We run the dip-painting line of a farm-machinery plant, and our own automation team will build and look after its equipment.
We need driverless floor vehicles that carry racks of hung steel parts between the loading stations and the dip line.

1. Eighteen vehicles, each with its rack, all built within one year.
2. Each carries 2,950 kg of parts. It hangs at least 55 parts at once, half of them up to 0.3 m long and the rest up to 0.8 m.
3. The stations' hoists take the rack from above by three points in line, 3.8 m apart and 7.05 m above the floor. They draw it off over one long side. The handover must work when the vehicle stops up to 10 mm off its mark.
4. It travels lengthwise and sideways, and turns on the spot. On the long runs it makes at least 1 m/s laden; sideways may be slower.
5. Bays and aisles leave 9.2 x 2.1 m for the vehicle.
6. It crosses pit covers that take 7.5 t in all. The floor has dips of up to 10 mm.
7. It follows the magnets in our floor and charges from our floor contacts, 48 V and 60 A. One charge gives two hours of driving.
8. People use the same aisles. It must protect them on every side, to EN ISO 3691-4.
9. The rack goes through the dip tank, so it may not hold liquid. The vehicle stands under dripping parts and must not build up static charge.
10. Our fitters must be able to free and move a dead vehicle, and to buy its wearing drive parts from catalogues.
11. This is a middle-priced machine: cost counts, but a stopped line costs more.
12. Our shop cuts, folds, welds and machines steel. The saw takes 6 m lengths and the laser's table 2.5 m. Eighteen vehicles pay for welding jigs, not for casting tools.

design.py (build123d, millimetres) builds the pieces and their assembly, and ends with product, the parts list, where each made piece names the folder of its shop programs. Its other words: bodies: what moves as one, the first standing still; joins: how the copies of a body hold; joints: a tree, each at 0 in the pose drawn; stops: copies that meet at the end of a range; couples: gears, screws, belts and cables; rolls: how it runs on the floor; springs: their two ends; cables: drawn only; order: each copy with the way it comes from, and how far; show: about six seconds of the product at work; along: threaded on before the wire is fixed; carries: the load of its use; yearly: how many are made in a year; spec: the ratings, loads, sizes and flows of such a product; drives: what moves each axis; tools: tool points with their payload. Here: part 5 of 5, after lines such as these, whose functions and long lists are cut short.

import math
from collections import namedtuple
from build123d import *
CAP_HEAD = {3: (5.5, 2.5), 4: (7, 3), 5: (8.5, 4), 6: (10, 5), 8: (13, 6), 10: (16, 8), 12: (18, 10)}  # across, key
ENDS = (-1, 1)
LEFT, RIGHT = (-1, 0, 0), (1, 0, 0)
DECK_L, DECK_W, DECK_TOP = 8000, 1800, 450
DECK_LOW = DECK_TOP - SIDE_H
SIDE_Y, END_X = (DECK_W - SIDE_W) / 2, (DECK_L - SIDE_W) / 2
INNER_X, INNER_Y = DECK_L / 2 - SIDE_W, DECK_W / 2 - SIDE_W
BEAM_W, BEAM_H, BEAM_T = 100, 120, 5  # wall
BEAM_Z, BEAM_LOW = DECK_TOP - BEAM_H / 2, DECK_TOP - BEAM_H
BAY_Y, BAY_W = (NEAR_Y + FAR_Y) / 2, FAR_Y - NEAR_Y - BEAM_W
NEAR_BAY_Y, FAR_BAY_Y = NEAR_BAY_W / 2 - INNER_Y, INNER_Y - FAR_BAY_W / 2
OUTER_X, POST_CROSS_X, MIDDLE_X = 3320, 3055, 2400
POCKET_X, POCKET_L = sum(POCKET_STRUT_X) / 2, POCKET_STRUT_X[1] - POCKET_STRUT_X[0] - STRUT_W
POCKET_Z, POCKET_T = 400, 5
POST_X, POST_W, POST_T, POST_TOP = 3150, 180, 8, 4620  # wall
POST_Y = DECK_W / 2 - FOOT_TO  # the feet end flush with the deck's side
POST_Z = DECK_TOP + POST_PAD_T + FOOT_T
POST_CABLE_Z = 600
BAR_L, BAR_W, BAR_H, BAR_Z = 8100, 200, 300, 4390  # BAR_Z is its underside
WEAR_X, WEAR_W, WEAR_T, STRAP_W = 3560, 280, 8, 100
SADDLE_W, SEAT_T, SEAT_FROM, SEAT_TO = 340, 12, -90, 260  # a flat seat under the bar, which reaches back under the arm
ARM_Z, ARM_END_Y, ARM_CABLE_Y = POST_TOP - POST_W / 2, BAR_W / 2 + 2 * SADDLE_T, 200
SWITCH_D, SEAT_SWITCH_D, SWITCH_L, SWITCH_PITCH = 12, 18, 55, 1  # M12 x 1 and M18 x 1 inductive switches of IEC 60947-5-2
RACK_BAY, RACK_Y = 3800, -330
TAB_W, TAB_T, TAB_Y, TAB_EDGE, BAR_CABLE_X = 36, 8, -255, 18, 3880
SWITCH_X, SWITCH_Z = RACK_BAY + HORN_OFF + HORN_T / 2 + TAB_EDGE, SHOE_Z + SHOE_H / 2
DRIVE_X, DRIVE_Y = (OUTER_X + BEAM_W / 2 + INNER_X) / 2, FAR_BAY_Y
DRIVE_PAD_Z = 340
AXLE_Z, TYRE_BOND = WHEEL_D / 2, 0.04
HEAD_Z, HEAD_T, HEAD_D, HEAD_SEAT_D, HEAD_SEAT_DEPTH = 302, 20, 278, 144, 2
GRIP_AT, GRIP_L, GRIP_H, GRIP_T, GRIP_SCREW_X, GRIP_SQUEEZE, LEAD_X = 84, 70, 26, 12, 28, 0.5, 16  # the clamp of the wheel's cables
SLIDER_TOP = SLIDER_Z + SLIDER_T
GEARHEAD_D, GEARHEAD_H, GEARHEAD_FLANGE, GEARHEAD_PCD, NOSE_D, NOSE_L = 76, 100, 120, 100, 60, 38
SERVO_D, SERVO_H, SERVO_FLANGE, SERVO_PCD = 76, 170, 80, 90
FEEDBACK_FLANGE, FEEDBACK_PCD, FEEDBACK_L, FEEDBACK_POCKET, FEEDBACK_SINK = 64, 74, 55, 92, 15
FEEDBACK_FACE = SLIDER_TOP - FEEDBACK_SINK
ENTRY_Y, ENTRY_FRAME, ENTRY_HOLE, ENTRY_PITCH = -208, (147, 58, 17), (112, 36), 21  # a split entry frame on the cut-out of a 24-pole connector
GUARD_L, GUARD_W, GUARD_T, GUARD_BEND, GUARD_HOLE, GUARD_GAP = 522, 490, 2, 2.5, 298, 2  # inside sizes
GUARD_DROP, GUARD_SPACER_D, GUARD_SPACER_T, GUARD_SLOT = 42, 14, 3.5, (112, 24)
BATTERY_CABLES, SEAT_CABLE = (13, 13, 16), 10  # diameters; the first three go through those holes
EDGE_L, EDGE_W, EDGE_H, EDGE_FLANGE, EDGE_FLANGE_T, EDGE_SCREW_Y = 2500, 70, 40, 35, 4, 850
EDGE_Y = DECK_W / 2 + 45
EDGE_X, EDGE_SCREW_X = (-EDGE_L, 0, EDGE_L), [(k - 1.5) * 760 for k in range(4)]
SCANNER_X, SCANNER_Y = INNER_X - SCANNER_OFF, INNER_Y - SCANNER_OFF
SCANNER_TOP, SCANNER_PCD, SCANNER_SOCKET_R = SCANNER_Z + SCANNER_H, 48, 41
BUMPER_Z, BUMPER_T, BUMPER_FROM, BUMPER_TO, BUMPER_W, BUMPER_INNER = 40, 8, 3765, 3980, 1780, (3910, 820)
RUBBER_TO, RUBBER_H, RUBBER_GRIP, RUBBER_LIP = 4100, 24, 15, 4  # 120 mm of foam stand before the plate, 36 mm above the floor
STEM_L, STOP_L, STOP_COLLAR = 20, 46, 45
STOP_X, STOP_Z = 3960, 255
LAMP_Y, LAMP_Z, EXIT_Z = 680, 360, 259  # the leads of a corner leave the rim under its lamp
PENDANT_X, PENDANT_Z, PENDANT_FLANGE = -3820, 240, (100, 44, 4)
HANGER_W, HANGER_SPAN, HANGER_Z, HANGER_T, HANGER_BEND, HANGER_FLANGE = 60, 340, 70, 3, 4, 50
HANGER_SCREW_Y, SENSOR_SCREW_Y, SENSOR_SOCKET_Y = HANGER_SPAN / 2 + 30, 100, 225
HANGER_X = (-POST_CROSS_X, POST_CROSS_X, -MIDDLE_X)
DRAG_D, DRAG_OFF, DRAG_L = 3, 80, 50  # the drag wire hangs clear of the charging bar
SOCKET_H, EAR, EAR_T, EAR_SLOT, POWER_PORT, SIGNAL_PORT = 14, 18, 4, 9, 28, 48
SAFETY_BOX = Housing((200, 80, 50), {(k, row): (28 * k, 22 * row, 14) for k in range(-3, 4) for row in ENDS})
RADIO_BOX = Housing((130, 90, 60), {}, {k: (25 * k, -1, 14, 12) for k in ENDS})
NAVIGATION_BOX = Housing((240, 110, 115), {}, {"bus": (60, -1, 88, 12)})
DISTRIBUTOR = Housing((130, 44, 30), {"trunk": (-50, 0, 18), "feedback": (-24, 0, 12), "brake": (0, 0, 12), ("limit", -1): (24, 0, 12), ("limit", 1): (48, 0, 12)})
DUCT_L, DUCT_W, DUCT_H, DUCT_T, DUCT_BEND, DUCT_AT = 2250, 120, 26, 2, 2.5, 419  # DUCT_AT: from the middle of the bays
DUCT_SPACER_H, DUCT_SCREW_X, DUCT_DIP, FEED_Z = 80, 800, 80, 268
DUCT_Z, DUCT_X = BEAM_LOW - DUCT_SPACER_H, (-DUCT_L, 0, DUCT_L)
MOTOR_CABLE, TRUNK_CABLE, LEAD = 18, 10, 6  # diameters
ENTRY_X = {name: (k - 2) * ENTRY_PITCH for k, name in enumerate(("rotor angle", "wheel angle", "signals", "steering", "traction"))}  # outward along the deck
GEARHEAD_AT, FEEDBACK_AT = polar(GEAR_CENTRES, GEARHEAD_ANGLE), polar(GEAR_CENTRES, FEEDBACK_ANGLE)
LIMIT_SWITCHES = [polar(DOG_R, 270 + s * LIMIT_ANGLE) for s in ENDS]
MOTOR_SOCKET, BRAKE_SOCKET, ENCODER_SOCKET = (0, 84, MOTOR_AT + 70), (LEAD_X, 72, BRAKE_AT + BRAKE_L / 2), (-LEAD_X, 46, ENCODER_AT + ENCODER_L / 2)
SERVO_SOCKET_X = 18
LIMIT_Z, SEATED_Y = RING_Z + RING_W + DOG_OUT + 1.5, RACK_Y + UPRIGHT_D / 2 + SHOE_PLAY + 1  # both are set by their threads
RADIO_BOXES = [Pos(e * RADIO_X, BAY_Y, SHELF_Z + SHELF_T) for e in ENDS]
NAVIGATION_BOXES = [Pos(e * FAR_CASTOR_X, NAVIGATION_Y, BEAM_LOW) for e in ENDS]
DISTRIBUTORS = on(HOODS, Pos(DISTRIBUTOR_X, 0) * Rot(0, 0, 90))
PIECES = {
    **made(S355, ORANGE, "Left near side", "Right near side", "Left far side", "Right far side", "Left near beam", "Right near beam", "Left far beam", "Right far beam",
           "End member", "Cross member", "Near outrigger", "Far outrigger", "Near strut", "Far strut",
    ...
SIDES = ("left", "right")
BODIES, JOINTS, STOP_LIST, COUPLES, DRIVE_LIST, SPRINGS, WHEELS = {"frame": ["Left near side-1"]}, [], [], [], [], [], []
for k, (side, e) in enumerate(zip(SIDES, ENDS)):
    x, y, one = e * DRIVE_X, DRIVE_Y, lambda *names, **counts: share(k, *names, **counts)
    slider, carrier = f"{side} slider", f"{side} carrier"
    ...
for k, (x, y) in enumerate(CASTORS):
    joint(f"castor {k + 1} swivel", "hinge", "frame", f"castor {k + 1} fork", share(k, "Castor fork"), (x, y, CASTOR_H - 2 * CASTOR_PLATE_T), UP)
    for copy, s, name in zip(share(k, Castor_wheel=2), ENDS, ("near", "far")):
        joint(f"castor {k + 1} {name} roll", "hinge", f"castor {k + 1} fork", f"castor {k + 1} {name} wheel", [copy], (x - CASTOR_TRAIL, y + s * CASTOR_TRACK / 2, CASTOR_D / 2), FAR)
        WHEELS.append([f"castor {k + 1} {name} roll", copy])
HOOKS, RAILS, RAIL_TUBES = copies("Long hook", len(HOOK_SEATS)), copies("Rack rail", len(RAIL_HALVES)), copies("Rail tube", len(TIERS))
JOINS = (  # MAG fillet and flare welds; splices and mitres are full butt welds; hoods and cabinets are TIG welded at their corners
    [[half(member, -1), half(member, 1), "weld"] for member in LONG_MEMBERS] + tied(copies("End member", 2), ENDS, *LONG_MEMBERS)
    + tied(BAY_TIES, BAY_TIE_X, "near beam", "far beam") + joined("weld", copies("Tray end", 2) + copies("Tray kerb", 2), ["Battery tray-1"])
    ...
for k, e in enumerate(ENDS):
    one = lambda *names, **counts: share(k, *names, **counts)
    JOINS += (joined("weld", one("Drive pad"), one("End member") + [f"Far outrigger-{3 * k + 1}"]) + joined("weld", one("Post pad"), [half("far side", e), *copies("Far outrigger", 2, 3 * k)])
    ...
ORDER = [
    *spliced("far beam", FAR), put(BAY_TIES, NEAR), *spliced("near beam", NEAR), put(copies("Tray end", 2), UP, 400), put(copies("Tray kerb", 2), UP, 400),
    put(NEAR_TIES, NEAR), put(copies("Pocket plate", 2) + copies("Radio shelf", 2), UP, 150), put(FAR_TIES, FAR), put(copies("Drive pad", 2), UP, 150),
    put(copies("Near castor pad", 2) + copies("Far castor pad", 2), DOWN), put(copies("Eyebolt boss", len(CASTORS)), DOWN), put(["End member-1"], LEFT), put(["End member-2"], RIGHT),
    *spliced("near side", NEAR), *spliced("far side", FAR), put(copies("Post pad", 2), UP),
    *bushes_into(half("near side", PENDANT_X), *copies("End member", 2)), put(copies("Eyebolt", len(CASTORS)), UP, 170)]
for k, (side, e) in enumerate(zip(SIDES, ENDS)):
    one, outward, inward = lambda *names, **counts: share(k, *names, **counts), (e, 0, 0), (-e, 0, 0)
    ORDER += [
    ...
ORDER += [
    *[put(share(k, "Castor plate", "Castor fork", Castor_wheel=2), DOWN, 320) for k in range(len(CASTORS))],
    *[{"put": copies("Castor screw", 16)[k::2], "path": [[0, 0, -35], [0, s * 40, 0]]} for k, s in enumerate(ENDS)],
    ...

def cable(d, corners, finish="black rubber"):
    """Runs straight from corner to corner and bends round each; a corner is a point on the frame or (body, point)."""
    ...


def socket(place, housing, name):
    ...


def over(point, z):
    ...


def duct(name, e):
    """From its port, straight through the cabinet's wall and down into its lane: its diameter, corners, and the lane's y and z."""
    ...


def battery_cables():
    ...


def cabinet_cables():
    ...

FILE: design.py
def drive_cables(k, e):
    """The motor cable stands in a high arch between the entry frame and the carrier's clamp; the wheel's two leads are tied to it, and all three twist down the steering axis."""
    slider, carrier = f"{SIDES[k]} slider", f"{SIDES[k]} carrier"
    here = lambda x, y, z: (e * DRIVE_X + x, DRIVE_Y + y, z)
    way = lambda name: socket(DISTRIBUTORS[k], DISTRIBUTOR, name)
    servo_top = SLIDER_TOP + GEARHEAD_H + SERVO_H + SOCKET_H

    def down_the_axis(d, plug_at, top):
        x, up, along = plug_at
        back, under, low = (0 if x else d), HEAD_Z - d / 2, AXLE_Z + BRAKE_SOCKET[1] + 4 * d
        dip = [(GRIP_AT + 3 * d, under), (GUARD_HOLE / 2 + 3 * d, low), (along, low)] if x else [(along, under)]  # under the gear guard
        return [here(x, back, top), *[(carrier, here(x, -y, z)) for y, z in [(-back, under), *dip, (along, AXLE_Z + up)]]]

    def rising(name, top):
        """Out of the tray's end, under the gear guard, and up through the entry frame."""
        d, start, lane, floor = duct(name, e)
        x, end, z = e * (DRIVE_X + ENTRY_X[name]), DUCT_X[-1] + DUCT_L / 2, floor if d == MOTOR_CABLE else FEED_Z
        return d, [*start, (e * end, lane, floor), (e * (end + DUCT_DIP), lane, z), (x, lane, z), (x, DRIVE_Y + ENTRY_Y, z), (x, DRIVE_Y + ENTRY_Y, top)]

    def to_wheel(name, plug_at, top, finish):
        d, start = rising(name, top)
        return cable(d, start + down_the_axis(d, plug_at, top), finish)

    def to_servo(name, s, top, finish):
        d, start = rising(name, top)
        return cable(d, start + [(slider, here(GEARHEAD_AT[0] + s * SERVO_SOCKET_X, GEARHEAD_AT[1], z)) for z in (top, servo_top)], finish)

    def lead(name, spot, z, top):
        return cable(5, [way(name), over(way(name), top), (slider, here(*spot, top)), (slider, here(*spot, z))])

    return [to_wheel("traction", MOTOR_SOCKET, 800, "orange rubber"), to_wheel("wheel angle", ENCODER_SOCKET, 775, "green rubber"),
            to_servo("steering", -1, 745, "orange rubber"), to_servo("rotor angle", 1, 720, "green rubber"),
            cable(TRUNK_CABLE, [*rising("signals", 560)[1], over(way("trunk"), 560), way("trunk")], "green rubber"),
            cable(LEAD, [way("brake"), over(way("brake"), 660), *down_the_axis(LEAD, BRAKE_SOCKET, 660)]),
            lead("feedback", FEEDBACK_AT, FEEDBACK_FACE + FEEDBACK_L + SOCKET_H, 510), lead(("limit", -1), LIMIT_SWITCHES[0], LIMIT_Z + SWITCH_L, 510), lead(("limit", 1), LIMIT_SWITCHES[1], LIMIT_Z + SWITCH_L, 475)]

def end_cables(k, e):
    """The leads of one end of the deck; x is measured outward."""
    box = lambda column, row: (OUTER_X + BEAM_W / 2 + SAFETY_BOX.size[2] + SOCKET_H, BAY_Y + SAFETY_BOX.sockets[column, row][0], BEAM_Z + SAFETY_BOX.sockets[column, row][1])
    out = lambda point, x: (x, point[1], point[2])
    outward = lambda points: [(e * x, y, z) for x, y, z in points]
    lead = lambda d, *points: cable(d, outward(points))
    drop = lambda point, x, z: [point, out(point, x), (x, point[1], z)]

    def trunk(name, leave, z, end):
        """It climbs out of its lane at `leave`, and crosses to its socket."""
        d, start, lane, floor = duct(name, e)
        return cable(d, start + outward([(leave - DUCT_DIP, lane, floor), (leave, lane, z), (end[0][0], lane, z), *end]), "grey rubber")

    def plugged(place, housing, name):
        along, side, up, _ = housing.ports[name]
        x, y, z = (place * Pos(along, side * (housing.size[1] / 2 + SOCKET_H), up)).position
        return e * x, y, z

    def radio(name, low):
        """Out of its port, and down beside the shelf."""
        x, y, z = plugged(RADIO_BOXES[k], RADIO_BOX, name)
        return [(x, y, z), (x, y - 30, z), (x, y - 30, low)]

    gyro, aerial = plugged(NAVIGATION_BOXES[k], NAVIGATION_BOX, "bus"), radio(e, 290)
    lane, below, scanner_top = INNER_X - 22, DRIVE_PAD_Z - GUARD_DROP - 16, SCANNER_TOP + SOCKET_H
    leads = [trunk("safety", 3440, FEED_Z, drop(box(-3, -1), 3490, FEED_Z)[::-1]), trunk("radio", 2540, 300, radio(-e, 300)[::-1]), trunk("navigation", 2550, gyro[2], [gyro]),
             lead(5, *aerial, (aerial[0][0], NEAR_BAY_Y, 290), (POCKET_X, NEAR_BAY_Y, 290), (POCKET_X, NEAR_BAY_Y, POCKET_Z - 15))]
    for s in ENDS:
        scanner, button, lamp, high, beside = box(3 * s, 1), box(2 * s, 1), box(s, 1), 2 * EXIT_Z - STOP_Z, s * (SCANNER_Y - SCANNER_SOCKET_R)
        edge, inlet = (EDGE_X[2] + EDGE_L / 2, s * (EDGE_Y - EDGE_W / 2), DECK_LOW - EDGE_H / 2), (SCANNER_X - SCANNER_SOCKET_R, s * SCANNER_Y, scanner_top)
        leads += [lead(LEAD, *drop(scanner, 3520, below), (lane, scanner[1], below), (lane, s * LAMP_Y, below), (SCANNER_X, beside, below), (SCANNER_X, beside, scanner_top)),
                  lead(5, *drop(button, 3560, STOP_Z), (lane, button[1], STOP_Z), (lane, s * LAMP_Y, STOP_Z), (STOP_X, s * LAMP_Y, STOP_Z), (STOP_X, s * (DECK_W / 2 - STOP_L), STOP_Z)),
                  lead(4, *drop(lamp, 3600, high), (lane, lamp[1], high), (lane, s * LAMP_Y, high), (END_X, s * LAMP_Y, high), (END_X, s * LAMP_Y, LAMP_Z), (DECK_L / 2 - STEM_L, s * LAMP_Y, LAMP_Z)),
                  lead(4, inlet, over(inlet, 190), (3805, s * 800, 190), (3805, s * 800, edge[2]), (3768, s * 835, edge[2]), out(edge, 3768), edge)]
    bumper, magnet, seat = box(0, -1), box(1, -1), box(3, -1)
    magnet_top, lip = (POST_CROSS_X, BAY_Y + SENSOR_SOCKET_Y, HANGER_Z + SOCKET_H), (BUMPER_TO - RUBBER_GRIP, bumper[1], BUMPER_Z + BUMPER_T + 6)
    front, foot_top, over_arm, switch_end = POST_Y - POST_W / 2 - 40, POST_Z + 9, POST_TOP + 40, SEATED_Y + SWITCH_L
    leads += [lead(5, *drop(bumper, 3480, 220), (3860, bumper[1], 220), out(lip, 3860), lip),
              lead(LEAD, *drop(magnet, 3460, 280), over(magnet_top, 280), magnet_top),
              lead(SEAT_CABLE, seat, out(seat, 3485), (3420, 130, seat[2]), (3385, 190, foot_top), (3360, 430, foot_top), (POST_X, front, foot_top), (POST_X, front, POST_CABLE_Z), (POST_X, POST_Y, POST_CABLE_Z),
                   (POST_X, POST_Y, ARM_Z), (POST_X, ARM_CABLE_Y, ARM_Z), (POST_X, ARM_CABLE_Y, over_arm), (POST_X + SADDLE_W / 2, ARM_CABLE_Y, over_arm), (WEAR_X, ARM_CABLE_Y, SWITCH_Z),
                   (BAR_CABLE_X, ARM_CABLE_Y, SWITCH_Z), (BAR_CABLE_X, -BAR_W / 2 - 30, SWITCH_Z), (SWITCH_X, switch_end + 30, SWITCH_Z), (SWITCH_X, switch_end, SWITCH_Z))]
    if e < 0:
        pendant = box(-2, -1)
        leads.append(lead(5, *drop(pendant, 3520, PENDANT_Z), (SCANNER_X - 30, pendant[1], PENDANT_Z), (SCANNER_X - 30, -720, PENDANT_Z), (-PENDANT_X, -770, PENDANT_Z), (-PENDANT_X, STEM_L - DECK_W / 2, PENDANT_Z)))
    return leads


def drag_wire():
    """A stainless rope trails on the floor from a lug under a hanger's screw, and leads off the frame's static charge"""
    x, y, z = HANGER_X[2] - CAP_HEAD[5][0] / 2, BAY_Y - HANGER_SCREW_Y, BEAM_LOW - HANGER_T - DRAG_D / 2
    return cable(DRAG_D, [(x, y, z), (x - DRAG_OFF, y, z), (x - DRAG_OFF, y, DRAG_D / 2), (x - DRAG_OFF - DRAG_L, y, DRAG_D / 2)], "stainless steel")


CABLES = battery_cables() + cabinet_cables() + [lead for k, e in enumerate(ENDS) for lead in drive_cables(k, e) + end_cables(k, e)] + [drag_wire()]


def steer(left, right, castors):
    return {"left steering": left, "right steering": right, **{f"castor {k + 1} swivel": angle for k, angle in enumerate(castors)}}


PAYLOAD_KG = 2950
product = {
    "name": "Omnidirectional load-bar carrier",
    "yearly": 18,
    "pieces": PIECES,
    "bodies": BODIES,
    "joins": JOINS,
    "joints": JOINTS,
    "stops": STOP_LIST,
    "couples": COUPLES,
    "drives": DRIVE_LIST,
    "springs": SPRINGS,
    "tools": [{"on": "Rack upright-2", "at": [0, RACK_Y, BAR_Z], "payload_kg": PAYLOAD_KG}],
    "rolls": {"along": list(RIGHT), "wheels": WHEELS},
    "carries": [{"on": RAILS, "newtons": round(9.81 * PAYLOAD_KG)}],
    "cables": CABLES,
    "order": ORDER,
    "show": [{"move": {"roll": 2000}, "seconds": 2.5},
             {"move": steer(90, 90, (90, 90, 90, 90)), "seconds": 1},
             {"move": steer(-99, 99, (-80, -100, 80, 100)), "seconds": 1.5},
             {"move": steer(0, 0, (0, 0, 0, 0)), "seconds": 1},
             {"move": {"roll": 3000}, "seconds": 1.5}],
    # The mass of 3650 kg is an estimate, 3000 kg for the vehicle and 650 kg for the load bar with its rack.
    "spec": {"grams": 3650000, "volts": 48},
}
